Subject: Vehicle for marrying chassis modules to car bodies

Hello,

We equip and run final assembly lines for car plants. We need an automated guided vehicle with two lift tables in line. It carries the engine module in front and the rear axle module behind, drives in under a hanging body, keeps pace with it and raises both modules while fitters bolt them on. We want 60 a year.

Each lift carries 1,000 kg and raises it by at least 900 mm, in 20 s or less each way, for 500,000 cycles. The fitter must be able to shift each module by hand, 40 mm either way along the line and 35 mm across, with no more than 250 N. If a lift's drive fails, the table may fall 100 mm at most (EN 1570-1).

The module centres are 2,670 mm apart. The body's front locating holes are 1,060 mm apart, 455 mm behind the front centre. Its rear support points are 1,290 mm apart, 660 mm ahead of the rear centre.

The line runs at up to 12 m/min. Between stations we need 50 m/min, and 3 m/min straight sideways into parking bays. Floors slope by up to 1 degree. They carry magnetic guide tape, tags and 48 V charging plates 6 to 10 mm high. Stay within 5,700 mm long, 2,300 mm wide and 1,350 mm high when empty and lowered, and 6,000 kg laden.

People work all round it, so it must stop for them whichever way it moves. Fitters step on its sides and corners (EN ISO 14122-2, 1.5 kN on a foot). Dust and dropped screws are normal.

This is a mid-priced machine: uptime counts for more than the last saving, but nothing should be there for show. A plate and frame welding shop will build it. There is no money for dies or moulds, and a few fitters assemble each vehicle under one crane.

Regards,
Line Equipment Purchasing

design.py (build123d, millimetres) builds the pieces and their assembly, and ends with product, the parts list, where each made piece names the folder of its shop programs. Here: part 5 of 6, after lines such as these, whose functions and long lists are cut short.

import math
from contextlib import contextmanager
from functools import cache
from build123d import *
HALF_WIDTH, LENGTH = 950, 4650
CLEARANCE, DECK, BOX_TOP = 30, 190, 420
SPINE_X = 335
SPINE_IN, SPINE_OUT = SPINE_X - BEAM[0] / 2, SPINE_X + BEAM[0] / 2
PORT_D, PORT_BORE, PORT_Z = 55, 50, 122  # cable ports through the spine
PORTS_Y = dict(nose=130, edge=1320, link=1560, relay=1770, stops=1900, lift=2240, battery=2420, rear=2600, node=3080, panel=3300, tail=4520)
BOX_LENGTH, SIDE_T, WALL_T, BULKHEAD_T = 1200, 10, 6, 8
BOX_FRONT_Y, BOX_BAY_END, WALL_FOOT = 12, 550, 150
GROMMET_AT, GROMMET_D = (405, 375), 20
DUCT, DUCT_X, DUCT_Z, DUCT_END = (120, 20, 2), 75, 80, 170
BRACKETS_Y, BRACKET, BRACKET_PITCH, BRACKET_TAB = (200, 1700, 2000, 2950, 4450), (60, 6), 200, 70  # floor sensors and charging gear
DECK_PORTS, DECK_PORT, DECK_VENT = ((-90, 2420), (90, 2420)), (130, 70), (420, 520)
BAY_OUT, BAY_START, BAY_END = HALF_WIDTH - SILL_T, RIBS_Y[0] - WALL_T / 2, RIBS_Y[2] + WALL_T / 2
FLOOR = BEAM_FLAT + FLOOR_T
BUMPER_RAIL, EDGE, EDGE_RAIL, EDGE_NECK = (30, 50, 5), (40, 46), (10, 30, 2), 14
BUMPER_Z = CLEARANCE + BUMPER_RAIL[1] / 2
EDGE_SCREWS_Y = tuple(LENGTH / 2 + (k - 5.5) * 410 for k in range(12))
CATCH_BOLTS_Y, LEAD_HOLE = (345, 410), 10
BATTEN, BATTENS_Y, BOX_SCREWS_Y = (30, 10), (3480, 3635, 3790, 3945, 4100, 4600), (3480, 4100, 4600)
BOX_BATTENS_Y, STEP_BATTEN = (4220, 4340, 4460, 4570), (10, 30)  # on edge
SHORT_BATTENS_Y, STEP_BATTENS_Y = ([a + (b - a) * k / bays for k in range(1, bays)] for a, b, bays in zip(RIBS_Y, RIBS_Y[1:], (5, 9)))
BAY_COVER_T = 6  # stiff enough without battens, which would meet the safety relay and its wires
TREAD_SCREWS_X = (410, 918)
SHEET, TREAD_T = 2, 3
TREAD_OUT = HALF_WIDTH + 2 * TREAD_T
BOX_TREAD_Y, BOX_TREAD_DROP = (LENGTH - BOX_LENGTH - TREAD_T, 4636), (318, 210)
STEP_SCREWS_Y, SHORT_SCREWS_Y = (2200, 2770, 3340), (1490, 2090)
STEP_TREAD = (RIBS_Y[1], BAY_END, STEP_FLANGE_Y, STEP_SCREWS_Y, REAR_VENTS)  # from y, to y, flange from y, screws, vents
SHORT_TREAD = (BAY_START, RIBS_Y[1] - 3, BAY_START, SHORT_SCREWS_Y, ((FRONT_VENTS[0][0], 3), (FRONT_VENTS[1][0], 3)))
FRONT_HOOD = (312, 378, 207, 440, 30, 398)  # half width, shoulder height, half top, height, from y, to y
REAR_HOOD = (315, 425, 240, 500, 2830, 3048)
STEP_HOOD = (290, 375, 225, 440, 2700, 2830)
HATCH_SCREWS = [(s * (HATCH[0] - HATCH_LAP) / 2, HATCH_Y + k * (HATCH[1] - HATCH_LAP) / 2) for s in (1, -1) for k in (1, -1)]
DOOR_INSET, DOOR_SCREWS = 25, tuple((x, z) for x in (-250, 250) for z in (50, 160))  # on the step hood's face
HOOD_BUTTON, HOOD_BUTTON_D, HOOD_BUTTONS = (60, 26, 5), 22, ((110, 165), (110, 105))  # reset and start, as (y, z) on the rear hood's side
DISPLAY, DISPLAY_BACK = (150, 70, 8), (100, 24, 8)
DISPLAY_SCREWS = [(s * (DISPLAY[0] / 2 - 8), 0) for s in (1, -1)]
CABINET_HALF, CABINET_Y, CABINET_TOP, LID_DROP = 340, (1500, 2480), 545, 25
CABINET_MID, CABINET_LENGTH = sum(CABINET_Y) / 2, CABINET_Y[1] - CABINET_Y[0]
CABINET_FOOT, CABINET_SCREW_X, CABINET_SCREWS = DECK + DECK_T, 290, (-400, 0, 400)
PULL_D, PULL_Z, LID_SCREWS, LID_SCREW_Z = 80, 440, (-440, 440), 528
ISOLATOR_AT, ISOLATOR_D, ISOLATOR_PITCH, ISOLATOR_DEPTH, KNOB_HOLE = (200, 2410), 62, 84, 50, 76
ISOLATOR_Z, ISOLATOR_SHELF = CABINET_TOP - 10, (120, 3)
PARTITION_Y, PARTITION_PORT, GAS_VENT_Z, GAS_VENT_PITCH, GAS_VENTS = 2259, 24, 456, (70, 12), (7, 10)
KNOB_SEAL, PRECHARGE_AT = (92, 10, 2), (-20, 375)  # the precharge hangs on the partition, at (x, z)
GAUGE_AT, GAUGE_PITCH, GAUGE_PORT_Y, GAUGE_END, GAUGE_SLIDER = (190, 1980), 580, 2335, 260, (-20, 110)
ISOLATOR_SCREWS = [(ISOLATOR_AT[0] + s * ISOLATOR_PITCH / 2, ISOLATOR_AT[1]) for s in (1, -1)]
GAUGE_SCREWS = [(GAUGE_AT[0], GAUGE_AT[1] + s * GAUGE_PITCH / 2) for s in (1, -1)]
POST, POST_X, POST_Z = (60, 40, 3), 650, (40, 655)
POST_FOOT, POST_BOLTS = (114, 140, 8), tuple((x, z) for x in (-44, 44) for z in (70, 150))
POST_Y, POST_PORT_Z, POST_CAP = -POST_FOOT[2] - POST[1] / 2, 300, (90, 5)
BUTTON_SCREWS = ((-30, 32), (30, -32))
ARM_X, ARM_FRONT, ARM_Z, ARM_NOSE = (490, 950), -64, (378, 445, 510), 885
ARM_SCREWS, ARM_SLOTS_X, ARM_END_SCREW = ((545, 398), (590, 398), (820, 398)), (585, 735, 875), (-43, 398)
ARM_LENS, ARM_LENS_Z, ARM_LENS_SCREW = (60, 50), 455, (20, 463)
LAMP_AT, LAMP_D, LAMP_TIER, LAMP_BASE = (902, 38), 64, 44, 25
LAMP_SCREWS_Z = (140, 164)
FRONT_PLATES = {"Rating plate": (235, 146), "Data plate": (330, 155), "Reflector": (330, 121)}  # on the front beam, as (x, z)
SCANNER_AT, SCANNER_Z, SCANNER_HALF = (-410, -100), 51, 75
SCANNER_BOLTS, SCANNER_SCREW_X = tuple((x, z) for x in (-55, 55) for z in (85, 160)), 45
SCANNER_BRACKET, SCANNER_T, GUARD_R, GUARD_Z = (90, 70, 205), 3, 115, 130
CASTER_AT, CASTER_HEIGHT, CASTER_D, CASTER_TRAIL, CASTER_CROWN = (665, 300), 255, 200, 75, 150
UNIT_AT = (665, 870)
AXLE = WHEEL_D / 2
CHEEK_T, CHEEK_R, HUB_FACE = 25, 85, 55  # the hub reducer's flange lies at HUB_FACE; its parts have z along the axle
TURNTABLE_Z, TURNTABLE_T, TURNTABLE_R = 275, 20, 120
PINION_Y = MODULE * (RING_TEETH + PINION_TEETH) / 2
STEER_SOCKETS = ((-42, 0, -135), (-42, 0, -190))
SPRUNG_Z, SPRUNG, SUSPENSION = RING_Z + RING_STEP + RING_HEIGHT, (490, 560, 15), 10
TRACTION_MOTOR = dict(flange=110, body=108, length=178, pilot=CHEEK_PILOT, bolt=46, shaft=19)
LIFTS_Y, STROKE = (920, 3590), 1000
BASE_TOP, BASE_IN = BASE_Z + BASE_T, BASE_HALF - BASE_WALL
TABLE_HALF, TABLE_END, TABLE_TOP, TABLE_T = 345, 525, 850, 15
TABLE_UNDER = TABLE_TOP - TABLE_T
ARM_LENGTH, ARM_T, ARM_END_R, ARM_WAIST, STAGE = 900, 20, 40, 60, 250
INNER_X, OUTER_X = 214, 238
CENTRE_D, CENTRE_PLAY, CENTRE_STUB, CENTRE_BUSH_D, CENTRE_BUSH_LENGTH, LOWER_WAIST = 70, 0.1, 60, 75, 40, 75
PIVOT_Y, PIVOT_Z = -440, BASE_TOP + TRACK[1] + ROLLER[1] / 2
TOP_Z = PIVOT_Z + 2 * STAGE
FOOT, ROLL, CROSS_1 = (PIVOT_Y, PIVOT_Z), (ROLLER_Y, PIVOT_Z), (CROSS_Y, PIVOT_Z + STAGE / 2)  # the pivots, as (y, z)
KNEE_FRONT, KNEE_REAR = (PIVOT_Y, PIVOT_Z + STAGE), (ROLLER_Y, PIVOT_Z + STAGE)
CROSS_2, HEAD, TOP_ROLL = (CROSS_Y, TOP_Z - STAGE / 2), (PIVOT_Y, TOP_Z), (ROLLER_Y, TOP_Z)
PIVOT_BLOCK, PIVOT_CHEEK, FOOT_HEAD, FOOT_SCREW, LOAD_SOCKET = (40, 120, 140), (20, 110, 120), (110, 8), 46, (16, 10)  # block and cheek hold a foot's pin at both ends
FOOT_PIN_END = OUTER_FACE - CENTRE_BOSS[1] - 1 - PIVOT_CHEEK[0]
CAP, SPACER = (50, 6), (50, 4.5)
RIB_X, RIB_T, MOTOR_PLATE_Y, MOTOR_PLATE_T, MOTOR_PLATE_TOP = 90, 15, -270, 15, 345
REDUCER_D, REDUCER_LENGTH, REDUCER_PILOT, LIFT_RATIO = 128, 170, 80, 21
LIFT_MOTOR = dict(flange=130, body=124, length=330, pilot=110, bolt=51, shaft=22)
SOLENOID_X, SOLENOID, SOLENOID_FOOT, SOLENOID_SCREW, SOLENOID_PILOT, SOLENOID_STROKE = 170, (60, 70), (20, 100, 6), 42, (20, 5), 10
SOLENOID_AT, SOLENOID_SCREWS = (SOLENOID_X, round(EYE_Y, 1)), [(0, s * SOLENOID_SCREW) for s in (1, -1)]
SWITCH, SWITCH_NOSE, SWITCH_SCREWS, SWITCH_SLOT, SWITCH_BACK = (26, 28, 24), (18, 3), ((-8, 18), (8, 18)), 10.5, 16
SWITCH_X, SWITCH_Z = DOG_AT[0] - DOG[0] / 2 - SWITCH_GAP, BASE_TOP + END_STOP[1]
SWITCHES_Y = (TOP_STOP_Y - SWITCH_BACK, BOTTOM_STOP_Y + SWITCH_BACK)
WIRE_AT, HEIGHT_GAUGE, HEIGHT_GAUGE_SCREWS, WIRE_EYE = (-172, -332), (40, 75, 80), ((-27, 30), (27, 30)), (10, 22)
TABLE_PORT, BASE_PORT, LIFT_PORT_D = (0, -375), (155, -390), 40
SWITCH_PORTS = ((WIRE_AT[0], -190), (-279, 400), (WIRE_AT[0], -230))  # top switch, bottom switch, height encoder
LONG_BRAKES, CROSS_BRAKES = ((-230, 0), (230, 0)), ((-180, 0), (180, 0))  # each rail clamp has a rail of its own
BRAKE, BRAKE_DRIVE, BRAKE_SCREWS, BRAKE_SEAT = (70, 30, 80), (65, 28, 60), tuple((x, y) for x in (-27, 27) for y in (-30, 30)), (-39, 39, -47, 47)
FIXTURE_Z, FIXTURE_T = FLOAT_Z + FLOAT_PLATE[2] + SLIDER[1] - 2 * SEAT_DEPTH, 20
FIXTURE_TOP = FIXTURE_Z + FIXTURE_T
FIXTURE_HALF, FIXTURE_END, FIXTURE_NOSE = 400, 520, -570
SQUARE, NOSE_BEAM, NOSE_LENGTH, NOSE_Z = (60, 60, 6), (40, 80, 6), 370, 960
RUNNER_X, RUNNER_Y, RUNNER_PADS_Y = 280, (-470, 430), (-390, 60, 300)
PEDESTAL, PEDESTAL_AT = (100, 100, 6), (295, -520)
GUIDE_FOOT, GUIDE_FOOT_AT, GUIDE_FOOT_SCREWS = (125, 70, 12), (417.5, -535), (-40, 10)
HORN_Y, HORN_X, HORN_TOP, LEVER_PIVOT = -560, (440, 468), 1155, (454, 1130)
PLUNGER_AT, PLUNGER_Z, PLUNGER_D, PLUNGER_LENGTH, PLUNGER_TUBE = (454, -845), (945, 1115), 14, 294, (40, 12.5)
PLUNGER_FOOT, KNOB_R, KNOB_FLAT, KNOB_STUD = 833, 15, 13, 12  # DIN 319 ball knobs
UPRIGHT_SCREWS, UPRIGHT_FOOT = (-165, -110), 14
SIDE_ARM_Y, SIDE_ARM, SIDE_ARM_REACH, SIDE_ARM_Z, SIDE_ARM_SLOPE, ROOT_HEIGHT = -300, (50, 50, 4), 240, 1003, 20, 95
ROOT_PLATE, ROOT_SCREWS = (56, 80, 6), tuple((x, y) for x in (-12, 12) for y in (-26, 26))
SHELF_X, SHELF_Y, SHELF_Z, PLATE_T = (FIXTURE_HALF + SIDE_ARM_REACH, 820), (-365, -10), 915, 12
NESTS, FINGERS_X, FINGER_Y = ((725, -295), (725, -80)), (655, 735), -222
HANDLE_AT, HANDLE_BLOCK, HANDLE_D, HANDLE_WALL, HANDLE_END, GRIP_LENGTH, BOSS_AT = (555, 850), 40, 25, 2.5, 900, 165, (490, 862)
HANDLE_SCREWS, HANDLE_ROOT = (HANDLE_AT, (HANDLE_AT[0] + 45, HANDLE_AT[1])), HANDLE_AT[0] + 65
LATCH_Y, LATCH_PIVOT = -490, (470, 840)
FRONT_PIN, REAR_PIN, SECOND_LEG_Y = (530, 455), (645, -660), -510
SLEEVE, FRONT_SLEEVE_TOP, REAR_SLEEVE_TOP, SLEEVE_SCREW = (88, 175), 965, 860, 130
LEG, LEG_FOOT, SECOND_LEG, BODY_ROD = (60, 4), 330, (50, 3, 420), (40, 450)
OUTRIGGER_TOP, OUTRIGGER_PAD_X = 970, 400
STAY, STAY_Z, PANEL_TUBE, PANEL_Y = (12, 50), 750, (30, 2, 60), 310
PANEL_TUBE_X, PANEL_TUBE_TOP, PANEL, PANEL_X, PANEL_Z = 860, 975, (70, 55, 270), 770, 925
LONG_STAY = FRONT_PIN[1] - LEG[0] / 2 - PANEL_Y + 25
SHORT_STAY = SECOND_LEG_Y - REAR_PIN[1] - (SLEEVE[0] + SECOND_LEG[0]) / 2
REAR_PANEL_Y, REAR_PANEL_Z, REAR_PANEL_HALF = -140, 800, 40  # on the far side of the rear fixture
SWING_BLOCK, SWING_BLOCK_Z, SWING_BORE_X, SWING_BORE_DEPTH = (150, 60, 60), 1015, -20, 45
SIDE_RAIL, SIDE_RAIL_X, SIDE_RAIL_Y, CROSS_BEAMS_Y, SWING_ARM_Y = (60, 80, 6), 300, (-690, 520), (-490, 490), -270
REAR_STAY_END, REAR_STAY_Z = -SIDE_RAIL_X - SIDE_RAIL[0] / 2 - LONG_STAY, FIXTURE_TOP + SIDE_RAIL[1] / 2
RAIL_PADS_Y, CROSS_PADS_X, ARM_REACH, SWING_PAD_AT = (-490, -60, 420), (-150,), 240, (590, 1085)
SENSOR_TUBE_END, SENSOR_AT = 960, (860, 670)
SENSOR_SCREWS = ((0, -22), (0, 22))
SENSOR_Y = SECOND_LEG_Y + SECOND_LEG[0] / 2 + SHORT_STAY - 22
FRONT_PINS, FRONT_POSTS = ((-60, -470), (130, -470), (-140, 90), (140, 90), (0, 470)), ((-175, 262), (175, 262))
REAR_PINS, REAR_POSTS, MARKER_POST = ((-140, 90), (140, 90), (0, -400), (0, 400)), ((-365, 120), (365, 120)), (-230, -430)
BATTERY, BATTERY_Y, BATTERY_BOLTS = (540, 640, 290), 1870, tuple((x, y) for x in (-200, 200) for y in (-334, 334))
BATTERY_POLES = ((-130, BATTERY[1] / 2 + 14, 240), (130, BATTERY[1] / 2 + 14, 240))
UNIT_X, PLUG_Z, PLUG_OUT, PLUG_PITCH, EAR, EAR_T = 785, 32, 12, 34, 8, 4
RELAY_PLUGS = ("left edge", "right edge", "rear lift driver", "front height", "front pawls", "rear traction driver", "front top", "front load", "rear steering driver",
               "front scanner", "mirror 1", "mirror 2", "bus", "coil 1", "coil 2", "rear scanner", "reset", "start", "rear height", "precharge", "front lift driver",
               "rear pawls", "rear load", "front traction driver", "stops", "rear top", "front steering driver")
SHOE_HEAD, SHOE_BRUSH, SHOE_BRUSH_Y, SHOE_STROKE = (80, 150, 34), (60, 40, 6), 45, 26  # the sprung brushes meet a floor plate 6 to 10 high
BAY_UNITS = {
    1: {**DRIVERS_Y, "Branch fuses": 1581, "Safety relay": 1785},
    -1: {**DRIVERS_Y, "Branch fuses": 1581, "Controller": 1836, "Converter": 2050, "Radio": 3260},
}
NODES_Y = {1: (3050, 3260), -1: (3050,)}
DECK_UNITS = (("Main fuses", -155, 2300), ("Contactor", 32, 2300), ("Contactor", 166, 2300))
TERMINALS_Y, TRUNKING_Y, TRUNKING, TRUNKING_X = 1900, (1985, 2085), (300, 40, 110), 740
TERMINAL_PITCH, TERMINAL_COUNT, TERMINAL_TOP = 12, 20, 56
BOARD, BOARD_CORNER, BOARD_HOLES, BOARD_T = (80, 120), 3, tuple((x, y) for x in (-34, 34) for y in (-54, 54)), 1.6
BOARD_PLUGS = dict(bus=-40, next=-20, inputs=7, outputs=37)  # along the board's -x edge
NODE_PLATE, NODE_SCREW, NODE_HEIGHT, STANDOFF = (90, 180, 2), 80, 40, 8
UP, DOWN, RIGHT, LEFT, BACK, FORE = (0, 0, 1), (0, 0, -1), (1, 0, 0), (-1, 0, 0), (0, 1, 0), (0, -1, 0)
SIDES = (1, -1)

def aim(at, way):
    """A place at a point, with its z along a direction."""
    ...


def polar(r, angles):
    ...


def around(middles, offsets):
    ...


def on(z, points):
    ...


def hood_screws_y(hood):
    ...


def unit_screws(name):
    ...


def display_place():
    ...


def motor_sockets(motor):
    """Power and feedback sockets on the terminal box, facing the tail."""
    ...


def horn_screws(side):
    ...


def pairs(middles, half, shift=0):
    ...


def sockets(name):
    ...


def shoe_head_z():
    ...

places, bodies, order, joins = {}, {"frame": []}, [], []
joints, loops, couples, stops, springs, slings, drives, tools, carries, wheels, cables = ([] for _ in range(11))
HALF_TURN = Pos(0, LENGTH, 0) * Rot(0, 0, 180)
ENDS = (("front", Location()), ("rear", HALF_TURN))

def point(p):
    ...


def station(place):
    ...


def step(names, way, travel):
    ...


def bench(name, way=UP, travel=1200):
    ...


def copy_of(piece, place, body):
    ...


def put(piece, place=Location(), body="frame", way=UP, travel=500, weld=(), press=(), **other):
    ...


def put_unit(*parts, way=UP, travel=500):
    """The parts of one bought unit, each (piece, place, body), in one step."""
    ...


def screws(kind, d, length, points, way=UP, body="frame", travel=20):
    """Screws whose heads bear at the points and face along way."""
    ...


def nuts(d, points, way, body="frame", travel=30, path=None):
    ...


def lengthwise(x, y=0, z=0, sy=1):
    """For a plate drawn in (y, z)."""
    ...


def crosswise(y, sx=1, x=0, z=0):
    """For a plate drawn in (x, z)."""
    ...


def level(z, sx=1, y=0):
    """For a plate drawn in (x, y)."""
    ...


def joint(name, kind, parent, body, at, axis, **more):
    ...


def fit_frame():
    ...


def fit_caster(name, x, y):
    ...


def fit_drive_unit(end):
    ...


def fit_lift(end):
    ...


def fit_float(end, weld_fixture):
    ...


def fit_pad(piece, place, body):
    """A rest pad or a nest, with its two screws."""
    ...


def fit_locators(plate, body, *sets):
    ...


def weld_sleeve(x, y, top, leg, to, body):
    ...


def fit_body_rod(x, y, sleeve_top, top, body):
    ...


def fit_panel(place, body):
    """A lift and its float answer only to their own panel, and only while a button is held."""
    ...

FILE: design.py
def weld_front_fixture(plate, body):
    put("Nose beam", Pos(0, FIXTURE_NOSE - NOSE_BEAM[0] / 2, NOSE_Z) * Rot(0, 0, -90), body, weld=plate)
    put("Back stop", crosswise(FIXTURE_END - 25, x=150, z=FIXTURE_TOP), body, weld=plate)
    slope = math.radians(SIDE_ARM_SLOPE)
    for s in SIDES:
        out = (s, 0, 0)
        runner = put("Runner", Pos(s * RUNNER_X, sum(RUNNER_Y) / 2, FIXTURE_TOP + SQUARE[1] / 2), body, weld=plate)
        put("Red wedge", lengthwise(s * RUNNER_X, -150, FIXTURE_TOP + SQUARE[1]), body, weld=runner)
        pedestal = put("Pedestal", Pos(s * PEDESTAL_AT[0], PEDESTAL_AT[1], FIXTURE_TOP + PEDESTAL[1] / 2) * Rot(0, 0, 45 - 45 * s), body, weld=plate)
        root = put("Arm root", Pos(s * (FIXTURE_HALF - SQUARE[0] / 2), SIDE_ARM_Y, FIXTURE_TOP + ROOT_HEIGHT / 2) * Rot(90, 0, 0), body, weld=plate)
        bracket = put("Side bracket", crosswise(SIDE_ARM_Y, s), body, out, weld=[plate, root])
        middle = (s * (FIXTURE_HALF + SIDE_ARM_REACH / 2), SIDE_ARM_Y, SIDE_ARM_Z - SIDE_ARM_REACH / 2 * math.tan(slope))
        arm = put("Side arm", Plane(middle, x_dir=(0, -s, 0), z_dir=(s * math.sin(slope), 0, math.cos(slope))).location, body, weld=[root, bracket])
        shelf = put("Shelf", level(SHELF_Z + PLATE_T / 2, s), body, weld=[arm, bracket])
        for x in FINGERS_X:
            put("Finger", crosswise(FINGER_Y, s, s * x, SHELF_Z + PLATE_T), body, weld=shelf)
        outrigger = put("Outrigger", crosswise(FRONT_PIN[1], s), body, weld=plate)
        _, leg = weld_sleeve(s * FRONT_PIN[0], FRONT_PIN[1], FRONT_SLEEVE_TOP, "Front leg", outrigger, body)
        if s > 0:
            put("Pedestal gusset", crosswise(FIXTURE_NOSE, 1, PEDESTAL_AT[0] + PEDESTAL[0] / 2, FIXTURE_TOP), body, weld=pedestal)
            link = put("Long stay", Pos(FRONT_PIN[0], FRONT_PIN[1] - LEG[0] / 2 - LONG_STAY / 2, STAY_Z), body, out, weld=leg)
            tube = put("Panel tube", Pos(FRONT_PIN[0] + STAY[0] / 2, PANEL_Y, STAY_Z), body, out, weld=link)
            put("Panel plate", crosswise(PANEL_Y, 1, PANEL_X, PANEL_Z), body, weld=tube)
        else:
            put("Latch bracket", crosswise(LATCH_Y, s), body, out, weld=plate)


def dress_front_fixture(plate, body):
    fit_locators(plate, body, ("Locating pin", FRONT_PINS), ("Guide post", FRONT_POSTS))
    nose_y, nose_top = FIXTURE_NOSE - NOSE_BEAM[0] / 2, NOSE_Z + NOSE_BEAM[1] / 2
    put("Upright", crosswise(nose_y, z=nose_top), body)
    screws("Cap screw", 6, 20, [(x, nose_y, nose_top + UPRIGHT_FOOT) for x in UPRIGHT_SCREWS], UP, body)
    for s in SIDES:
        out = (s, 0, 0)
        fit_pad("Rest pad", Pos(s * PEDESTAL_AT[0], PEDESTAL_AT[1], FIXTURE_TOP + PEDESTAL[1]) * Rot(0, 0, 45 - 45 * s), body)
        fit_pad("Rest pad", Pos(s * OUTRIGGER_PAD_X, FRONT_PIN[1], OUTRIGGER_TOP), body)
        for y in RUNNER_PADS_Y:
            fit_pad("Rest pad", Pos(s * RUNNER_X, y, FIXTURE_TOP + SQUARE[1]) * Rot(0, 0, 90), body)
        for x, y in NESTS:
            fit_pad("Nest", Pos(s * x, y, SHELF_Z + PLATE_T), body)
        with station(aim((s * (FIXTURE_HALF - SQUARE[0] / 2), SIDE_ARM_Y - SQUARE[1] / 2, FIXTURE_TOP + ROOT_HEIGHT / 2), FORE)):
            put("Root plate", Location(), body, travel=30)
            screws("Button screw", 6, 12, on(ROOT_PLATE[2], ROOT_SCREWS), UP, body)
        pin_top = FRONT_SLEEVE_TOP + 100
        rod = fit_body_rod(s * FRONT_PIN[0], FRONT_PIN[1], FRONT_SLEEVE_TOP, pin_top, body)
        put("Body pin", Pos(s * FRONT_PIN[0], FRONT_PIN[1], pin_top), body, press=rod)
        with bench(f"horn {s + 2}", out, 300):
            foot = put("Horn foot", level(FIXTURE_TOP + GUIDE_FOOT[2] / 2, s), body)
            horn = put("Horn", crosswise(HORN_Y, s), body, weld=foot)
            if s > 0:
                arm = put("Plunger arm", lengthwise(PLUNGER_AT[0]), body, weld=horn)
                put("Plunger tube", Pos(*PLUNGER_AT, PLUNGER_Z[0]), body, FORE, weld=arm)
        screws("Cap screw", 8, 30, on(FIXTURE_TOP + GUIDE_FOOT[2], horn_screws(s)), UP, body)
        front = SIDE_ARM_Y - PLATE_T / 2
        with bench(f"handle {s + 2}", DOWN, 200):
            hub = put("Handle block", aim((s * (HANDLE_AT[0] + HANDLE_SCREWS[1][0]) / 2, front - HANDLE_BLOCK / 2, HANDLE_AT[1]), FORE), body)
            along = lambda x: aim((s * x, front - HANDLE_BLOCK / 2, HANDLE_AT[1]), out)
            handle = put("Handle", along(HANDLE_ROOT), body, out, weld=hub)
            put("Grip", along(HANDLE_END), body, out, 200, press=handle)
        screws("Cap screw", 10, 50, [(s * x, front - HANDLE_BLOCK, z) for x, z in HANDLE_SCREWS], FORE, body)
        put("End cap", aim((s * BOSS_AT[0], front, BOSS_AT[1]), FORE), body, FORE, 40)
        screws("Cap screw", 10, 16, [(s * BOSS_AT[0], front - CAP[1], BOSS_AT[1])], FORE, body)
    put("Plunger", Pos(*PLUNGER_AT, PLUNGER_FOOT), body)
    for z, way in ((PLUNGER_FOOT, DOWN), (PLUNGER_FOOT + PLUNGER_LENGTH, UP)):
        put("Ball knob", aim((*PLUNGER_AT, z), way), body, way, 40)
    put("Tube plug", Pos(PANEL_TUBE_X, PANEL_Y, PANEL_TUBE_TOP), body, travel=40, press="Panel tube-1")
    screws("Set screw", 8, 16, [(PLUNGER_AT[0] + PLUNGER_D / 2 + 16, PLUNGER_AT[1], PLUNGER_Z[0] + 100)], RIGHT, body)
    # The swing lever, the latch lever, the plunger and the rear swing blocks suit one car's parts. They are set and locked by their screws here
    put("Swing lever", crosswise(HORN_Y - PLATE_T, -1), body, FORE, 100)
    screws("Cap screw", 10, 25, [(-LEVER_PIVOT[0], HORN_Y - 1.5 * PLATE_T, LEVER_PIVOT[1])], FORE, body)
    put("Latch lever", crosswise(LATCH_Y - 14, -1), body, FORE, 100)
    screws("Cap screw", 10, 25, [(-LATCH_PIVOT[0], LATCH_Y - 18, LATCH_PIVOT[1])], FORE, body)
    fit_panel(aim((PANEL_X, PANEL_Y - WALL_T / 2, PANEL_Z), FORE), body)


def weld_rear_fixture(plate, body):
    rails = {s: put("Side rail", Pos(s * SIDE_RAIL_X, sum(SIDE_RAIL_Y) / 2, FIXTURE_TOP + SIDE_RAIL[1] / 2), body, weld=plate) for s in SIDES}
    beams = [put("Cross beam", Pos(0, y, FIXTURE_TOP + SQUARE[1] / 2) * Rot(0, 0, turn), body, weld=[plate, *rails.values()]) for y, turn in zip(CROSS_BEAMS_Y, (-90, 90))]
    put("Orange wedge", crosswise(CROSS_BEAMS_Y[0], -1, 110, FIXTURE_TOP + SQUARE[1]), body, weld=beams[0])
    link = put("Long stay", Pos(REAR_STAY_END + LONG_STAY / 2, REAR_PANEL_Y, REAR_STAY_Z) * Rot(0, 0, 90), body, LEFT, weld=rails[-1])
    put("Rear panel plate", lengthwise(REAR_STAY_END - WALL_T / 2, REAR_PANEL_Y, REAR_PANEL_Z, -1), body, LEFT, weld=link)
    for s in SIDES:
        out, (x, y) = (s, 0, 0), REAR_PIN
        reach = s * (SIDE_RAIL_X + SIDE_RAIL[0] / 2 + ARM_REACH / 2)
        arms = [put("Axle arm", Pos(reach, at, FIXTURE_TOP + SIDE_RAIL[1] - SQUARE[1] / 2) * Rot(0, 0, 90), body, weld=rails[s]) for at in (y, SWING_ARM_Y)]
        bracket = put("Leg bracket", crosswise(y, s), body, DOWN, weld=arms[0])
        put("Swing bracket", crosswise(SWING_ARM_Y, s), body, out, weld=arms[1])
        put("Red wedge", lengthwise(s * SIDE_RAIL_X, 230, FIXTURE_TOP + SIDE_RAIL[1]), body, weld=rails[s])
        sleeve, _ = weld_sleeve(s * x, y, REAR_SLEEVE_TOP, "Rear leg", bracket, body)
        link = put("Short stay", Pos(s * x, y + SLEEVE[0] / 2 + SHORT_STAY / 2, STAY_Z), body, out, weld=sleeve)
        leg = put("Second leg", Pos(s * x, SECOND_LEG_Y, REAR_SLEEVE_TOP - SECOND_LEG[2]), body, out, weld=link)
        if s > 0:
            link = put("Short stay", Pos(x, SECOND_LEG_Y + SECOND_LEG[0] / 2 + SHORT_STAY / 2, STAY_Z), body, out, weld=leg)
            tube = put("Sensor tube", aim((x + STAY[0] / 2, SENSOR_Y, STAY_Z), out), body, out, weld=link)
            put("Sensor plate", crosswise(SENSOR_Y, 1, *SENSOR_AT), body, DOWN, weld=tube)

def dress_rear_fixture(plate, body):
    fit_locators(plate, body, ("Locating pin", REAR_PINS), ("Guide post", REAR_POSTS), ("Marker post", [MARKER_POST]))
    for s, y, nest, pad in zip(SIDES, CROSS_BEAMS_Y, ("White nest", "Nest"), ("Yellow pad", "Rest pad")):
        fit_pad(nest, aim((0, y - s * SQUARE[0] / 2, FIXTURE_TOP + SQUARE[1] / 2), (0, -s, 0)), body)
        fit_pad(pad, Pos(s * CROSS_PADS_X[0], y, FIXTURE_TOP + SQUARE[1]), body)
    for s, leg in zip(SIDES, ("Second leg-1", "Second leg-2")):
        x, y = s * REAR_PIN[0], REAR_PIN[1]
        for at, pad in zip(RAIL_PADS_Y, ("Yellow pad", "Rest pad", "Rest pad")):
            fit_pad(pad, Pos(s * SIDE_RAIL_X, at, FIXTURE_TOP + SIDE_RAIL[1]) * Rot(0, 0, 90), body)
        fit_pad("Yellow pad", aim((s * SWING_PAD_AT[0], SWING_ARM_Y - 10, SWING_PAD_AT[1]), FORE), body)
        put("Leg knob", Pos(x, SECOND_LEG_Y, REAR_SLEEVE_TOP), body, press=leg)
        fit_body_rod(x, y, REAR_SLEEVE_TOP, SWING_BLOCK_Z + SWING_BORE_DEPTH, body)
        with station(Pos(x, y, SWING_BLOCK_Z) * Rot(0, 0, 90 - 90 * s)):
            put("Swing block", Pos(-SWING_BORE_X, 0, 0), body)
            screws("Set screw", 10, 16, [(0, -BODY_ROD[0] / 2 - 16, SWING_BLOCK[2] / 2)], FORE, body)
            fit_pad("Orange pad", Pos(0, 0, SWING_BLOCK[2]), body)
    fit_panel(lengthwise(REAR_STAY_END - WALL_T, REAR_PANEL_Y, REAR_PANEL_Z, -1), body)
    put("Tube plug", aim((SENSOR_TUBE_END, SENSOR_Y, STAY_Z), RIGHT), body, RIGHT, 40, press="Sensor tube-1")
    with station(aim((SENSOR_AT[0], SENSOR_Y + WALL_T / 2, SENSOR_AT[1]), BACK)):
        put("Tracking sensor", Location(), body, travel=60)
        screws("Cap screw", 5, 16, on(-WALL_T, SENSOR_SCREWS), DOWN, body)


def in_bay(side, y):
    return Pos(side * UNIT_X, y, FLOOR) * Rot(0, 0, 90 - 90 * side)


def on_deck(x, y):
    return Pos(x, y, CABINET_FOOT) * Rot(0, 0, -90)


def on_partition():
    return crosswise(PARTITION_Y + SHEET / 2, -1, *PRECHARGE_AT)


def under_bridge(y):
    return Pos(0, y, DUCT_Z - BRACKET[1]) * Rot(180, 0, 0) * Rot(0, 0, 90 if y <= BRACKETS_Y[1] else -90)


def fit_unit(name, place):
    with station(place):
        put(name, travel=300)
        screws("Cap screw", 4, 8, on(EAR_T, unit_screws(name)))


def fit_charging_shoe(y):
    head, z = "shoe head", shoe_head_z()
    with station(under_bridge(y)):
        brushes = [("Shoe brush", Pos(0, s * SHOE_BRUSH_Y, z + SHOE_HEAD[2]), head) for s in SIDES]
        parts = put_unit(("Charging shoe", Location(), "frame"), ("Shoe head", Pos(0, 0, z), head), *brushes, travel=300)
        screws("Cap screw", 4, 8, on(EAR_T, unit_screws("Charging shoe")))
        joint("charging shoe", "slide", "frame", head, (0, 0, z), DOWN, range=[0, SHOE_STROKE])
    drives.append({"joint": "charging shoe", "by": parts[:2], "rated": 100, "peak": 150, "speed": 20, "brake": True})


def fit_controls():
    front, shoe_y, *rest = BRACKETS_Y
    for name, y in zip(("Tape sensor", "Charge contactor", "Tag reader", "Tape sensor"), (front, *rest)):
        fit_unit(name, under_bridge(y))
    fit_charging_shoe(shoe_y)
    for name, x, y in DECK_UNITS:
        fit_unit(name, on_deck(x, y))
    for side in SIDES:
        for name, y in BAY_UNITS[side].items():
            fit_unit(name, in_bay(side, y))
        for y in NODES_Y[side]:
            with station(in_bay(side, y)):
                with bench(f"node {len(places.get('Node plate', [])) + 1}", UP, 300):
                    plate = put("Node plate")
                    for x, v in BOARD_HOLES:
                        put("Standoff", Pos(x, v, 0), way=DOWN, travel=20, press=plate)  # clinched into the plate
                    put("Node board", Pos(0, 0, STANDOFF), travel=40)
                    screws("Cap screw", 3, 6, on(STANDOFF + BOARD_T, BOARD_HOLES))
                put("Node cover", Pos(0, 0, NODE_PLATE[2]), travel=300)
                screws("Cap screw", 4, 8, [(0, s * NODE_SCREW, 2 * NODE_PLATE[2]) for s in SIDES])
    for piece, y in zip(("Terminal row", "Trunking", "Dark trunking"), (TERMINALS_Y, *TRUNKING_Y)):
        put(piece, Pos(TRUNKING_X, y, FLOOR), travel=300)
        screws("Cap screw", 4, 6, [(TRUNKING_X + s * (TRUNKING[0] / 2 - 15), y, FLOOR + 2) for s in SIDES])


def weld_nuts(sheet, points, way):
    for p in points:
        put("Weld nut", aim(p, way), way=way, travel=20, weld=sheet)


def fit_hood(name, face, hood, way):
    with station(Pos(0, hood[4], DECK)):
        with bench(name.lower(), way):
            shell = put(name)
            wall = put(face, way=FORE, travel=60, weld=shell)
            if hood is FRONT_HOOD:
                top = hood[3] - DECK
                weld_nuts(shell, on(top - SHEET, HATCH_SCREWS), DOWN)
                put("Hood hatch", Pos(0, 0, top), travel=40)
                screws("Button screw", 5, 10, on(top + SHEET, HATCH_SCREWS))
            if hood is STEP_HOOD:
                weld_nuts(wall, [(x, SHEET, z) for x, z in DOOR_SCREWS], BACK)
                put("Step hood door", way=FORE, travel=40)
                screws("Button screw", 5, 10, [(x, -SHEET, z) for x, z in DOOR_SCREWS], FORE)
            if hood is REAR_HOOD:
                with station(display_place()):
                    weld_nuts(shell, on(-SHEET, DISPLAY_SCREWS), DOWN)
    screws("Button screw", 6, 10, [(s * SPINE_X, y, DECK + SHEET) for s in SIDES for y in hood_screws_y(hood)])
    if hood is REAR_HOOD:
        for piece, (y, z) in zip(("Reset button", "Start button"), HOOD_BUTTONS):
            put(piece, aim((hood[0], hood[4] + y, DECK + z), RIGHT), way=RIGHT, travel=60, snap=shell)
        with station(Pos(0, hood[4], DECK) * display_place()):
            put("Display", travel=60)
            screws("Button screw", 5, 16, on(DISPLAY[2], DISPLAY_SCREWS))


def fit_cabinet():
    with bench("cabinet"):
        wall = lambda s: Pos(s * CABINET_HALF, CABINET_MID, CABINET_FOOT) * Rot(0, 0, 90 - 90 * s)
        walls = [put("Cabinet side", wall(1))]
        ends = [put(piece, crosswise(CABINET_MID + s * (CABINET_LENGTH - SHEET) / 2, z=CABINET_FOOT), weld=walls) for s, piece in zip(SIDES, ("Cabinet end", "Cabinet front"))]
        walls.append(put("Cabinet side", wall(-1), way=LEFT, weld=ends))
        partition = put("Cabinet partition", crosswise(PARTITION_Y, z=CABINET_FOOT), weld=walls)
        shelf = put("Isolator shelf", level(ISOLATOR_Z - ISOLATOR_SHELF[1] / 2), weld=[partition, ends[0]])
        weld_nuts(shelf, on(ISOLATOR_Z - ISOLATOR_SHELF[1], ISOLATOR_SCREWS), DOWN)
        for s, panel in zip(SIDES, walls):
            weld_nuts(panel, [(s * (CABINET_HALF - SHEET), CABINET_MID + y, LID_SCREW_Z) for y in LID_SCREWS], (-s, 0, 0))
            put("Flush pull", aim((s * CABINET_HALF, CABINET_MID, PULL_Z), (s, 0, 0)), way=(s, 0, 0), travel=60, snap=panel)
        for x, _, z in BATTERY_POLES:
            put("Partition grommet", aim((x, PARTITION_Y - SHEET / 2, CABINET_FOOT + z), FORE), way=FORE, travel=40, snap=partition)
        with station(on_partition()):
            from_above = lambda out: [(0, 0, out), (0, 300, 0)]
            put("Precharge", way=from_above(20))
            step([copy_of("Cap screw M4x12", aim(p, DOWN), "frame") for p in on(-SHEET, unit_screws("Precharge"))], from_above(-40), 0)
            nuts(4, on(EAR_T, unit_screws("Precharge")), UP, path=from_above(80))
    screws("Button screw", 6, 10, [(s * CABINET_SCREW_X, CABINET_MID + y, CABINET_FOOT + SHEET) for s in SIDES for y in CABINET_SCREWS])
    put("Battery", Pos(0, BATTERY_Y, CABINET_FOOT))
    screws("Cap screw", 6, 12, on(CABINET_FOOT + 5, around([(0, BATTERY_Y)], BATTERY_BOLTS)))
    at = Pos(*ISOLATOR_AT, ISOLATOR_Z)
    put_unit(("Isolator", at, "frame"), ("Isolator knob", at, "frame"), travel=100)
    screws("Button screw", 5, 12, on(ISOLATOR_Z + 4, ISOLATOR_SCREWS))
    with bench("cabinet lid", UP, 500):
        lid = put("Cabinet lid", Pos(0, CABINET_MID, CABINET_TOP))
        weld_nuts(lid, on(CABINET_TOP - SHEET, GAUGE_SCREWS), DOWN)
        put("Lid grommet", Pos(GAUGE_AT[0], GAUGE_PORT_Y, CABINET_TOP), travel=40, snap=lid)
        put("Knob seal", Pos(*ISOLATOR_AT, CABINET_TOP), travel=40, glue=lid)
    for s in SIDES:
        screws("Button screw", 5, 10, [(s * (CABINET_HALF + SHEET), CABINET_MID + y, LID_SCREW_Z) for y in LID_SCREWS], (s, 0, 0))
    at = Pos(*GAUGE_AT, CABINET_TOP)
    gauge = put_unit(("Follow gauge", at, "frame"), ("Gauge slider", at, "gauge slider"), travel=100)
    ends = [-GAUGE_END - GAUGE_SLIDER[0], GAUGE_END - GAUGE_SLIDER[1]]
    joint("follow gauge", "slide", "frame", "gauge slider", (*GAUGE_AT, CABINET_TOP + 12), BACK, range=ends, holds_by="load")
    stops.extend({"joint": "follow gauge", "at": end, "between": gauge} for end in ends)
    screws("Button screw", 5, 20, on(CABINET_TOP + 12, GAUGE_SCREWS))


def fit_treads():
    for s, hand in zip(SIDES, ("Left", "Right")):
        covers = [(f"{hand} box tread", BOX_TREAD_Y[0], BOX_TOP + BATTEN[1], BOX_SCREWS_Y, ()), (f"{hand} step tread", STEP_TREAD[0], DECK, STEP_SCREWS_Y, STEP_BATTENS_Y)]
        for piece, y, z, screws_y, battens_y in covers + [("Short tread", SHORT_TREAD[0], DECK, SHORT_SCREWS_Y, SHORT_BATTENS_Y)] * (s < 0):
            with bench(piece.lower(), UP, 500):
                tread = put(piece, Pos(s * TREAD_OUT, y, z + TREAD_T))
                for at in battens_y:
                    put("Step batten", Pos(s * (SPINE_OUT + BAY_OUT) / 2, at, z), way=DOWN, travel=100, weld=tread)
            screws("Button screw", 6, 12, [(s * x, at, z + TREAD_T) for x in TREAD_SCREWS_X for at in screws_y])
        top = BOX_TOP + BATTEN[1] + TREAD_T
        with station(HALF_TURN):
            put(f"{hand} front tread", Pos(-s * TREAD_OUT, BOX_TREAD_Y[0], top))
            screws("Button screw", 6, 12, [(-s * x, at, top) for x in TREAD_SCREWS_X for at in BOX_SCREWS_Y])
        if s > 0:
            put("Bay cover", Pos(0, 0, DECK + BAY_COVER_T))
            screws("Button screw", 6, 12, [(x, at, DECK + BAY_COVER_T) for x in TREAD_SCREWS_X for at in SHORT_SCREWS_Y])
        edge_x = HALF_WIDTH + BUMPER_RAIL[0]
        place = Pos(s * edge_x, LENGTH / 2, BUMPER_Z) * Rot(0, 90 - 90 * s, 0)
        rail = put("Edge rail", place, way=(s, 0, 0), travel=100)
        screws("Button screw", 5, 8, [(s * (edge_x + EDGE_RAIL[2]), y, BUMPER_Z) for y in EDGE_SCREWS_Y], (s, 0, 0))
        put("Safety edge", place, way=(s, 0, 0), travel=100, snap=rail)
        screws("Hex bolt", 5, 8, [(s * (HALF_WIDTH + BUMPER_RAIL[0] / 2), y, CLEARANCE + BUMPER_RAIL[1]) for y in CATCH_BOLTS_Y])


def fit_post(end, s):
    with station(Pos(s * POST_X, 0, 0)):
        with bench(f"{end} post {s + 2}", FORE, 300):
            post = put("Post", Pos(0, POST_Y, POST_Z[0]))
            put("Post foot", crosswise(-POST_FOOT[2] / 2), way=BACK, weld=post)
            arm = put("Left cross arm" if s > 0 else "Right cross arm", weld=post)
            plate = put("Cross arm end", lengthwise(s * (ARM_X[1] - POST_X - SHEET / 2)), way=(s, 0, 0), weld=arm)
            weld_nuts(plate, [(s * (ARM_X[1] - POST_X - SHEET), *ARM_END_SCREW)], (-s, 0, 0))
            put("Cross arm nose", crosswise(ARM_FRONT + SHEET / 2, s, -s * POST_X), way=FORE, weld=[arm, plate])
            put("Post cap", Pos(0, POST_Y, POST_Z[1]), weld=post)
            put("Post grommet", aim((0, POST_Y + POST[1] / 2, POST_PORT_Z), BACK), way=BACK, travel=40, snap=post)
            for x in ARM_SLOTS_X:
                put("Arm reflector", Pos(s * (x - POST_X), 0, ARM_LENS_Z), way=DOWN, travel=100)
            screws("Button screw", 5, 10, [(s * x, ARM_FRONT, ARM_LENS_SCREW[1]) for x in pairs(ARM_SLOTS_X, ARM_LENS_SCREW[0], POST_X)], FORE)
            screws("Button screw", 5, 8, [(s * (ARM_X[1] - POST_X), *ARM_END_SCREW)], (s, 0, 0))
        screws("Cap screw", 6, 16, [(x, -POST_FOOT[2], z) for x, z in POST_BOLTS], FORE)
        screws("Button screw", 6, 10, [(s * (x - POST_X), BOX_FRONT_Y - SHEET, z) for x, z in ARM_SCREWS], FORE)
        with station(Pos(0, POST_Y, POST_Z[1] + POST_CAP[1])):
            put_unit(*[(piece, Location(), "frame") for piece in ("Stop box base", "Stop box cover", "Stop button")], travel=100)
            screws("Cap screw", 4, 16, on(12, BUTTON_SCREWS))


def fit_front():
    for s in SIDES:
        with station(Pos(s * LAMP_AT[0], LAMP_AT[1], DECK)):
            tiers = [(f"{colour} lamp", Pos(0, 0, LAMP_BASE + k * LAMP_TIER), "frame") for k, colour in enumerate(("Red", "Amber", "Green"))]
            put_unit(("Lamp base", Location(), "frame"), *tiers, ("Lamp guard", Location(), "frame"), way=FORE, travel=200)
            screws("Button screw", 5, 10, [(0, -LAMP_AT[1] - 3, z - DECK) for z in LAMP_SCREWS_Z], FORE)
    for piece, (x, z) in FRONT_PLATES.items():
        put(piece, aim((x, 0, z), FORE), way=FORE, travel=40, glue="Front beam-1")


def fit_scanner(end, wall):
    x, y = SCANNER_AT
    with bench(f"{end} scanner mount", FORE, 200):
        bracket = put("Scanner bracket", Pos(x, 0, 0))
        put("Scanner shelf", Pos(x, y, SCANNER_Z), way=DOWN, weld=bracket)
        put("Scanner guard", Pos(x, y, GUARD_Z), way=FORE, weld=bracket)
    screws("Cap screw", 6, 10, [(x + u, -SCANNER_T, z) for u, z in SCANNER_BOLTS], FORE)
    put_unit(*[(piece, Pos(x, y, SCANNER_Z), "frame") for piece in ("Scanner housing", "Scanner window")], travel=700)
    screws("Button screw", 6, 12, [(x + s * SCANNER_SCREW_X, y + 20, SCANNER_Z - SCANNER_T) for s in SIDES], DOWN)
    put("Grommet", aim((-GROMMET_AT[0], BOX_FRONT_Y, GROMMET_AT[1]), FORE), way=FORE, travel=40, snap=wall)


def fit_vehicle():
    fit_frame()
    for end, turn in ENDS:
        for s, hand in zip(SIDES, ("left", "right")):
            fit_caster(f"{end} {hand}", s * CASTER_AT[0], CASTER_AT[1] if end == "front" else LENGTH - CASTER_AT[1])
        with station(turn * Pos(*UNIT_AT, 0)):
            fit_drive_unit(end)
    fit_controls()
    for (end, _), y in zip(ENDS, LIFTS_Y):
        with station(Pos(0, y, 0)):
            fit_lift(end)
    fit_hood("Front hood", "Front grille", FRONT_HOOD, [(0, -60, 0), (0, 0, 700)])
    fit_hood("Rear hood", "Rear hood face", REAR_HOOD, [(0, -60, 0), (0, 0, 700)])
    fit_hood("Step hood", "Step hood face", STEP_HOOD, UP)
    fit_cabinet()
    fit_treads()
    fit_front()
    for k, (end, turn) in enumerate(ENDS, 1):
        with station(turn):
            fit_scanner(end, f"Scanner box front-{k}")
            for s in SIDES:
                fit_post(end, s)
    for (end, _), y, weld_fixture, dress in zip(ENDS, LIFTS_Y, (weld_front_fixture, weld_rear_fixture), (dress_front_fixture, dress_rear_fixture)):
        with station(Pos(0, y, 0)):
            dress(fit_float(end, weld_fixture), f"{end} fixture")


# ================================================================ cables
# 48 V rail: battery 100 Ah (400 A, 700 A for 10 s) -> isolator 400 A -> main fuse 355 A -> two 400 A contactors in series -> branch fuses of each side, in 70 mm2.
#   All six motors together take 330 A at their ratings; the drivers' peaks add up to 680 A, for 3 s.
#   The return runs through the negative bars of the same fuse blocks. Every lead after them has two cores or more.
#   Each side feeds a lift driver (107 A: 125 A slow fuse, 25 mm2), a traction driver (47 A: 63 A slow, 10 mm2) and a steering driver (10 A: 16 A, 1.5 mm2).
#   From each driver one cable takes the phases, and the brake if there is one, to its motor; another brings the encoder back.
#   Charging, 60 A: 63 A fuse -> charge contactor -> shoe, in 10 mm2. The contactor closes only once the shoe is down, so the brushes are dead on the way.
# 24 V rail: converter 20 A (15 A fuse, 2.5 mm2, ahead of the contactors) -> fuse terminals: controller 2 A, bus 5 A, rail clamps 6 A (one float at a time), safety relay with all it feeds 10 A.
#   The converter's buffer lasts through a stop. The bus cable (1 mm2) takes 24 V and CAN from the controller to all drivers and nodes, 3.5 A in all; each node has a 2 A fuse.
#   Controller: tape sensors, tag reader, radio, display. Lift node: two bottom switches in, the signals that open both floats' rail clamps out.
#   Panel node: front panel and follow gauge in, the shoe's actuator and the charge contactor out. Signal node: rear panel and tracking sensor in, both towers out.
# Stop circuit: the safety relay has an input of its own for the loop of four stop buttons, each edge (8.2 kOhm), each scanner, each contactor's mirror contact, each lift's top switch,
#   height encoder, load pin and pawl contact, and the reset and start buttons. Its safe outputs alone feed both contactor coils, the precharge and both arrester solenoids.
#   A safety lead joins it to each driver: both STO channels and the brake's only 24 V go out, and the signals of the motor's safety encoder come back.
#   Any trip cuts STO and the brakes' supply at once: the spring brakes close, whatever drivers, nodes and DC link do, and stop the loaded vehicle in 430 from full speed.
#   A scanner's trip leaves the contactors closed, and clears itself 2 s after the field is free; all others open them too, and wait for the reset button.
#   A reset needs both mirror contacts. The first contactor then closes without current, the precharge fills the DC links past the second with 5 A at most, and that closes at 95%.
#   Pawls that are up stay up through a trip until the brake has stopped the lift, 0.5 s at most. They drop at once only for a fall: when a table sinks 50 mm/s faster
#   than its motor lowers it, or than it may. That trip is kept until a fitter has seen to the crush sleeves.
#   A top switch or a load pin bars only rising: after a reset the lift can be lowered, with the relay watching its direction.
#   From wheel speed and steering angle the relay holds each wheel's sideways speed to 4 m a minute: a flank then stops within 15, inside its edge's chamber of 20.
#   The relay's CAN lead brings the request to lower, and takes the warning fields, heights and loads to the controller.
# Cables are tied down in the ducts and bays, on the end beams, and to the scissor arms through their tooling holes; the ties aren't drawn
MAIN, LIFT_POWER, DRIVE_POWER = (14, "red rubber"), (20, "#e8641a rubber"), (14, "#e8641a rubber")
RETURN, LIGHT_POWER, FEEDBACK = (14, "black rubber"), (9, "#e8641a rubber"), (7, "#c9cbc6 rubber")
BUS, SIGNAL, SCANNER_LEAD, SAFETY_LEAD = (7, "#5b3a8e rubber"), (5, "#55585a rubber"), (8, "#8f9598 rubber"), (8, "#3a3b38 rubber")
PANEL_LEAD, SENSOR_LEAD, DRAW_WIRE = (7, "#2a2622 rubber"), (7, "#ecc21a rubber"), (1, "stainless steel")
COIL_R, COIL_ANGLES = (135, 205), range(-60, 421, 20)  # the loose coil on each sprung plate, 1400 long, which takes up the steering
BEND, RAMP = 3.6, 85  # a bend's radius in diameters; the run in which a cable changes its level
LANES = {0: [(s * (DUCT_X - 50 + 12.5 * k), z) for z in (DUCT_Z + 10, DUCT_Z + 24) for k in range(9) for s in SIDES],
         **{s: [(s * (425 + 17 * k), z) for z in (151, 94) for k in range(9)] for s in SIDES}}
PORT_SPOTS = [(0, 0), *polar(15, range(0, 360, 60))]
LOOM = dict(clamp_supply=-9.5, panel=-3.5, sensor=3.5, clamp_signal=9.5)  # side by side on the scissors
laid = {}


def via(*corners, body="frame"):
    return [(body, Vector(point(p))) for p in corners]


def port(side, name):
    used = laid.setdefault((side, name), [])
    used.append(PORT_SPOTS[len(used)])
    return [("frame", Vector(side * SPINE_X, PORTS_Y[name] + used[-1][0], PORT_Z + used[-1][1]))]


def plug(side, name, k, up=0):
    with station(in_bay(side, BAY_UNITS[side][name]) * Pos(0, 0, up)):
        return via(sockets(name)[k])


def relay_plug(name):
    return plug(1, "Safety relay", RELAY_PLUGS.index(name))


def node_plug(side, k, name, pole=0):
    with station(in_bay(side, NODES_Y[side][k])):
        return via((4 - BOARD[0] / 2, BOARD_PLUGS[name] + 6 * pole, STANDOFF + BOARD_T + 4))


def along_lane(before, after, d):
    """The corners that lead from the end of one route to the start of the next, in a bay or between the spine beams."""
    a, b = before[-1][1], after[0][1]
    falls = [len(r) > 1 and abs((r[0][1] - r[1][1]).normalized().Z) > 0.7 for r in (before[::-1], after)]
    way = next((s for s in SIDES if max(s * a.X, s * b.X) > SPINE_OUT), 0)
    onward, shifts = math.copysign(1, b.Y - a.Y), [9 * d * fall for fall in falls]
    if abs(b.Y - a.Y) > 2.5 * RAMP + sum(shifts):
        low, high = sorted((a.Y, b.Y))
        x, z = spot = next(s for s in sorted(LANES[way], key=lambda s: s[0] * (a.X + b.X) < 0) if all(y1 < low or y0 > high for y0, y1 in laid.get(s, [])))
        laid.setdefault(spot, []).append((low, high))
        z = min(max(z, DUCT_Z + DUCT[2] + d / 2), DECK - STEP_BATTEN[1] - d / 2 - 1)
        y0, y1 = a.Y + onward * shifts[0], b.Y - onward * shifts[1]
        return via((x, y0, a.Z), (x, y0 + onward * RAMP, z), (x, y1 - onward * RAMP, z), (x, y1, b.Z))
    if way and min(abs(a.X), abs(b.X)) > SPINE_OUT + 200 and not any(falls):
        x = way * (min(abs(a.X), abs(b.X)) - 6 * d)
        return via((x, a.Y, a.Z), (x, b.Y, b.Z))
    across = Vector(math.copysign(50 + 2 * d, b.X - a.X), 0, 0)
    return via(*[p for p, fall in zip((a + across, b - across), falls) if not fall])


def lay(kind, *routes):
    """Joins the routes by lanes and rounds every corner. The last route is given from its far end."""
    d, finish = kind
    routes = [*routes[:-1], routes[-1][::-1]] if len(routes) > 1 else routes
    path = list(routes[0])
    for route in routes[1:]:
        path += along_lane(path, route, d) + route
    ways = [(b[1] - a[1]).normalized() for a, b in zip(path, path[1:])]
    through = [(path[0][0], path[0][1], ways[0])]
    for (body, corner), u, v in zip(path[1:], ways, ways[1:]):
        half = math.radians(u.get_angle(v)) / 2
        if half > 0.005:
            reach, middle = BEND * d * math.tan(half), corner + (v - u).normalized() * (BEND * d * (1 / math.cos(half) - 1))
            through += [(body, corner - u * reach, u), *[(body, middle, (u + v).normalized())] * (half > 0.3), (body, corner + v * reach, v)]
    through.append((path[-1][0], path[-1][1], ways[-1]))
    cables.append({"d": d, "finish": finish, "through": [[body, [round(c, 1) for c in p], [round(c, 3) for c in way]] for body, p, way in through if body]})


def deck_plug(k, socket, out, up=0):
    name, x, y = DECK_UNITS[k]
    with station(on_deck(x, y) * Pos(0, 0, up)):
        p = Vector(point(sockets(name)[socket]))
    return via(p, (p.X, out, p.Z))


def down_deck(x, y, z):
    return via((x, y, z), (x, y, PORT_Z))


def floor_plug(name, y, out=50, top=PORT_Z, k=0):
    """From a socket under a bridge, up between the two ducts."""
    with station(under_bridge(y)):
        x, v, z = sockets(name)[k]
        return via((x, v, z), *[(x - 20, v, z)] * bool(v), (x - out, 0, z), (x - out, 0, DUCT_Z - BRACKET[1] - top))


def lay_supply():
    (_, pole_y, pole_z), slot_y, level = BATTERY_POLES[0], DECK_PORTS[0][1], CABINET_FOOT + PLUG_Z
    minus, plus = ((x, BATTERY_Y + pole_y, CABINET_FOOT + pole_z) for x, _, _ in BATTERY_POLES)
    (x, y), under = ISOLATOR_AT, ISOLATOR_Z - ISOLATOR_DEPTH
    lay(MAIN, via(plus, (plus[0], 2290, plus[2]), (x - 14, y, plus[2] - 10), (x - 14, y, under)))
    back, feed = (deck_plug(0, k, slot_y) for k in (0, 1))
    lay(RETURN, back + via((back[1][1].X, slot_y, minus[2]), (minus[0], 2290, minus[2]), minus))
    lay(MAIN, feed + via((feed[1][1].X, slot_y, 340), (x + 14, y, 340), (x + 14, y, under)))
    lay(MAIN, deck_plug(0, 4, slot_y - 15) + deck_plug(1, 0, slot_y - 15)[::-1])
    lay(MAIN, deck_plug(1, 2, slot_y + 30) + deck_plug(2, 2, slot_y + 30)[::-1])
    down = lambda route: route + via((route[1][1].X, slot_y, PORT_Z))
    lay(MAIN, down(deck_plug(2, 0, slot_y)), port(1, "battery"), plug(1, "Branch fuses", 5))
    lay(RETURN, down(deck_plug(0, 5, slot_y)), port(-1, "battery"), plug(-1, "Branch fuses", 0))
    for kind, k in ((MAIN, 0), (RETURN, 1)):
        lay(kind, plug(1, "Branch fuses", k), port(1, "link"), port(-1, "link"), plug(-1, "Branch fuses", 5 - k))
    shoe, contactor = ("Charging shoe", BRACKETS_Y[1]), ("Charge contactor", BRACKETS_Y[2])
    lay(DRIVE_POWER, down(deck_plug(0, 3, slot_y)), floor_plug(*contactor, 55, 146, 1))
    a, b = floor_plug(*contactor)[0][1], floor_plug(*shoe, k=1)[0][1]
    lay(DRIVE_POWER, via(a, a - Vector(0, 40, 0), b + Vector(0, 40, 0), b))
    for pole, route in zip(SIDES, (floor_plug(*shoe, 55), floor_plug(*contactor, 95, k=2))):
        lay(SIGNAL, route, port(1, "panel"), node_plug(1, 1, "outputs", pole / 2))
    lay(LIGHT_POWER, deck_plug(0, 2, slot_y + 20) + down_deck(-100, slot_y + 20, level), port(-1, "battery"), plug(-1, "Converter", 0))
    lay(LIGHT_POWER, plug(-1, "Converter", 1), port(-1, "stops"), port(1, "stops"), terminal(0))
    lay(LIGHT_POWER, terminal(5), port(1, "stops"), port(-1, "stops"), plug(-1, "Controller", 0))
    for k, x in ((1, 65), (2, 115)):
        lay(SIGNAL, deck_plug(k, 1, 2362) + via((x, 2395, CABINET_FOOT + 8)) + down_deck(x, slot_y + 20, CABINET_FOOT + 8), port(1, "relay"), relay_plug(f"coil {k}"))
        lay(SIGNAL, deck_plug(k, 1, 2362, 8) + down_deck(x, slot_y - 18, level + 8), port(1, "link"), relay_plug(f"mirror {k}"))
    with station(on_partition()):
        *poles, control = via(*sockets("Precharge"))
    for pole, socket in zip(poles, (0, 2)):
        end, (_, y, z) = deck_plug(2, socket, slot_y - 45, 9.5), pole[1]
        x = end[0][1].X
        lay(SIGNAL, end + via((x, slot_y - 45, z), (x, y, z)) + [pole])
    _, y, z = control[1]
    lay(SIGNAL, [control] + via((80, y, z)) + down_deck(80, slot_y - 22, z), port(1, "stops"), relay_plug("precharge"))
    for side in SIDES:
        for k, (name, kind) in enumerate((("Lift driver", LIFT_POWER), ("Traction driver", DRIVE_POWER), ("Steering driver", LIGHT_POWER))):
            lay(kind, plug(side, "Branch fuses", 2 + k if side > 0 else 3 - k), plug(side, name, 0))
            crossing = [port(side, "link"), port(1, "link")] if side < 0 else []
            lay(SAFETY_LEAD, plug(side, name, 4), *crossing, relay_plug(f"{'front' if side > 0 else 'rear'} {name.lower()}"))


def terminal(k):
    x = TRUNKING_X + TERMINAL_PITCH * (2 * k + 0.5 - TERMINAL_COUNT / 2)
    return via((x, TERMINALS_Y, FLOOR + TERMINAL_TOP), (x, TERMINALS_Y, FLOOR + TERMINAL_TOP + 36 + 6 * k))


def lay_drive_unit(end, side):
    over, rise, under = SPRUNG_Z + SPRUNG[2] + 17.5, BOX_LENGTH - UNIT_AT[1] - 20, TURNTABLE_Z - 14
    motor = [(HUB_FACE + CHEEK_T + z, x, AXLE + y) for x, y, z in motor_sockets(TRACTION_MOTOR)]
    steer = [(x, PINION_Y, TURNTABLE_Z + z) for x, _, z in STEER_SOCKETS]
    runs = ((DRIVE_POWER, "Traction driver", 1, 16, motor[0], 243), (FEEDBACK, "Traction driver", 2, 3, motor[1], 257),
            (LIGHT_POWER, "Steering driver", 1, -7, steer[0], -130), (FEEDBACK, "Steering driver", 2, -18, steer[1], -145))
    for kind, driver, k, x, (px, py, pz), wide in runs:
        front = -140 - 14 * (k - 1)
        with station(dict(ENDS)[end] * Pos(*UNIT_AT, 0)):
            tail = via((px, py, pz), (wide, py, pz), (wide, -104, pz + 10), (math.copysign(125, wide), front, under - 20), (x, front, under), (x, -35, under), body=f"{end} turntable")
            coil = [(*polar(COIL_R[0] + (COIL_R[1] - COIL_R[0]) * n / (len(COIL_ANGLES) - 1) - x, [a])[0], over) for n, a in enumerate(COIL_ANGLES)]
            loop = via((x, -35, over), body=None) + via((x, x - COIL_R[0] - 10, over), *coil[1:], (-x, 240 - x / 2, over), (-x, rise, over), body=f"{end} sprung plate") + via((-x, rise, PORT_Z))
        lay((kind[0], "#2a2b28 rubber"), plug(side, driver, k), tail + loop)


def on_arm(start, stop, x, along, off):
    """A place beside a scissor arm: along it from one pivot, and above its middle line."""
    a, way = Vector(0, *start), (Vector(0, *stop) - Vector(0, *start)).normalized()
    return a + way * along + Vector(0, -way.Z, way.Y) * math.copysign(1, way.Y) * off + Vector(x, 0, 0)


def up_scissors(end, place):
    """From between the spine beams to the table's top: under the lower outer arm, round the knee and back along the upper inner arm."""
    (x, y), off, knee = BASE_PORT, ARM_WAIST + 5, ARM_LENGTH + ARM_END_R + 12
    lower, upper = (lambda s, h: on_arm(FOOT, KNEE_REAR, OUTER_X, s, -h)), (lambda s, h: on_arm(HEAD, KNEE_REAR, INNER_X, s, h))
    route = (via((x, y, PORT_Z), (x, y, PIVOT_Z - 17), (x + 28, y + 40, PIVOT_Z - 17))
             + via((OUTER_X - 25, y + 80, BASE_TOP + 15), body=None)
             + via(lower(200, 67), lower(ARM_LENGTH / 2, LOWER_WAIST + 5), lower(knee, 48), body=f"{end} lower outer arms")
             + via(upper(knee, 48), upper(ARM_LENGTH / 2, off), upper(170, 53), body=f"{end} upper inner arms")
             + via((*TABLE_PORT, TOP_Z), body=None) + via((*TABLE_PORT, TABLE_TOP + 10), body=f"{end} table"))
    return [(body, p + Vector(LOOM[place], 0, 0)) for body, p in route]

def lay_clamps(end, side, middle):
    """Supply and signal reach the first clamp, and one lead takes both on from clamp to clamp."""
    table, plate, fixture = f"{end} table", f"{end} float plate", f"{end} fixture"
    reach, top, over = BRAKE[0] / 2 + BRAKE_DRIVE[0], TABLE_TOP + 10, FIXTURE_Z - 14
    long_x, cross_x = LONG_BRAKES[1][0] - reach, CROSS_BRAKES[1][0]
    with station(Pos(0, middle, 0)):
        supply, signal = (up_scissors(end, place) + via((LOOM[place], n - 310, top), (n - 170, n - 270, top), (n - 170, -110 - n, top), (n - 30, -110 - n, top), body=table)
                          + via((n - 30, n - 16, top), (-long_x, n - 16, top), body=plate) for place, n in (("clamp_supply", 0), ("clamp_signal", 8)))
        lay(SIGNAL, via((-long_x, 15, top), (long_x, 15, top), body=plate))
        lay(SIGNAL, via((long_x, -15, top), (60, -15, top), (60, -110, top), (60, -110, over), (-40, -110, over), (-40, -160, over), body=plate)
            + via((cross_x, -160, over), (cross_x, -reach, over), body=fixture))
        lay(SIGNAL, via(*[(s * (cross_x - BRAKE_DRIVE[2] / 2), 30 - reach, over) for s in SIDES], body=fixture))
    lay(SIGNAL, terminal(6 if side > 0 else 6.5), port(1, "edge" if side > 0 else "rear"), supply[::-1])
    lay(SIGNAL, node_plug(1, 0, "outputs", -side / 2), port(1, "node"), signal[::-1])


def lay_lift(end, side, middle):
    face, crossing = MOTOR_PLATE_Y - REDUCER_LENGTH, "lift" if side > 0 else "rear"
    with station(Pos(0, middle, 0)):
        motor = [via((x, face - z, PIVOT_Z + y), (x, face - LIFT_MOTOR["length"] - 40, PIVOT_Z + y), (x, face - LIFT_MOTOR["length"] - 40, PORT_Z)) for x, y, z in motor_sockets(LIFT_MOTOR)]
        (upper, lower, wire), z = SWITCH_PORTS, SWITCH_Z + SWITCH[2] / 2
        top_switch = via((upper[0], SWITCHES_Y[0] - SWITCH[0] / 2, z), (*upper, z), (*upper, PORT_Z))
        bottom_switch = via((SWITCH_X - SWITCH[1], SWITCHES_Y[1], z), (lower[0] - 2, SWITCHES_Y[1], z), (lower[0] - 2, lower[1], z), (lower[0] - 2, lower[1], PORT_Z))
        z = BASE_TOP + HEIGHT_GAUGE[2] / 2
        height = via((wire[0], WIRE_AT[1] + HEIGHT_GAUGE[1] - 10, z), (*wire, z), (*wire, PORT_Z))
        x, y = BASE_PORT
        lead_y, z = SOLENOID_AT[1] - SOLENOID[0] / 2, BASE_TOP + SOLENOID[1] - 8
        solenoid = via((SOLENOID_X, lead_y, z), (SOLENOID_X, lead_y - 25, z), (x + 4, y - 10, z), (x + 4, y - 10, PORT_Z))
        load = via((FOOT_PIN_END - LOAD_SOCKET[1], *FOOT), (x - 4, *FOOT), (x - 4, y - 10, PIVOT_Z), (x - 4, y - 10, PORT_Z))
        lay(DRAW_WIRE, via((*WIRE_AT, BASE_TOP + HEIGHT_GAUGE[2])) + via((*WIRE_AT, TABLE_UNDER - WIRE_EYE[1]), body=f"{end} table"))
    for k, kind in enumerate((LIFT_POWER, FEEDBACK)):
        lay(kind, motor[k], port(side, crossing), plug(side, "Lift driver", 1 + k))
    for name, route in (("top", top_switch), ("height", height), ("pawls", solenoid), ("load", load)):
        lay(SIGNAL, route, port(1, "edge" if side > 0 else "rear"), relay_plug(f"{end} {name}"))
    lay(SIGNAL, bottom_switch, port(1, "node"), node_plug(1, 0, "inputs", -side))
    lay_clamps(end, side, middle)
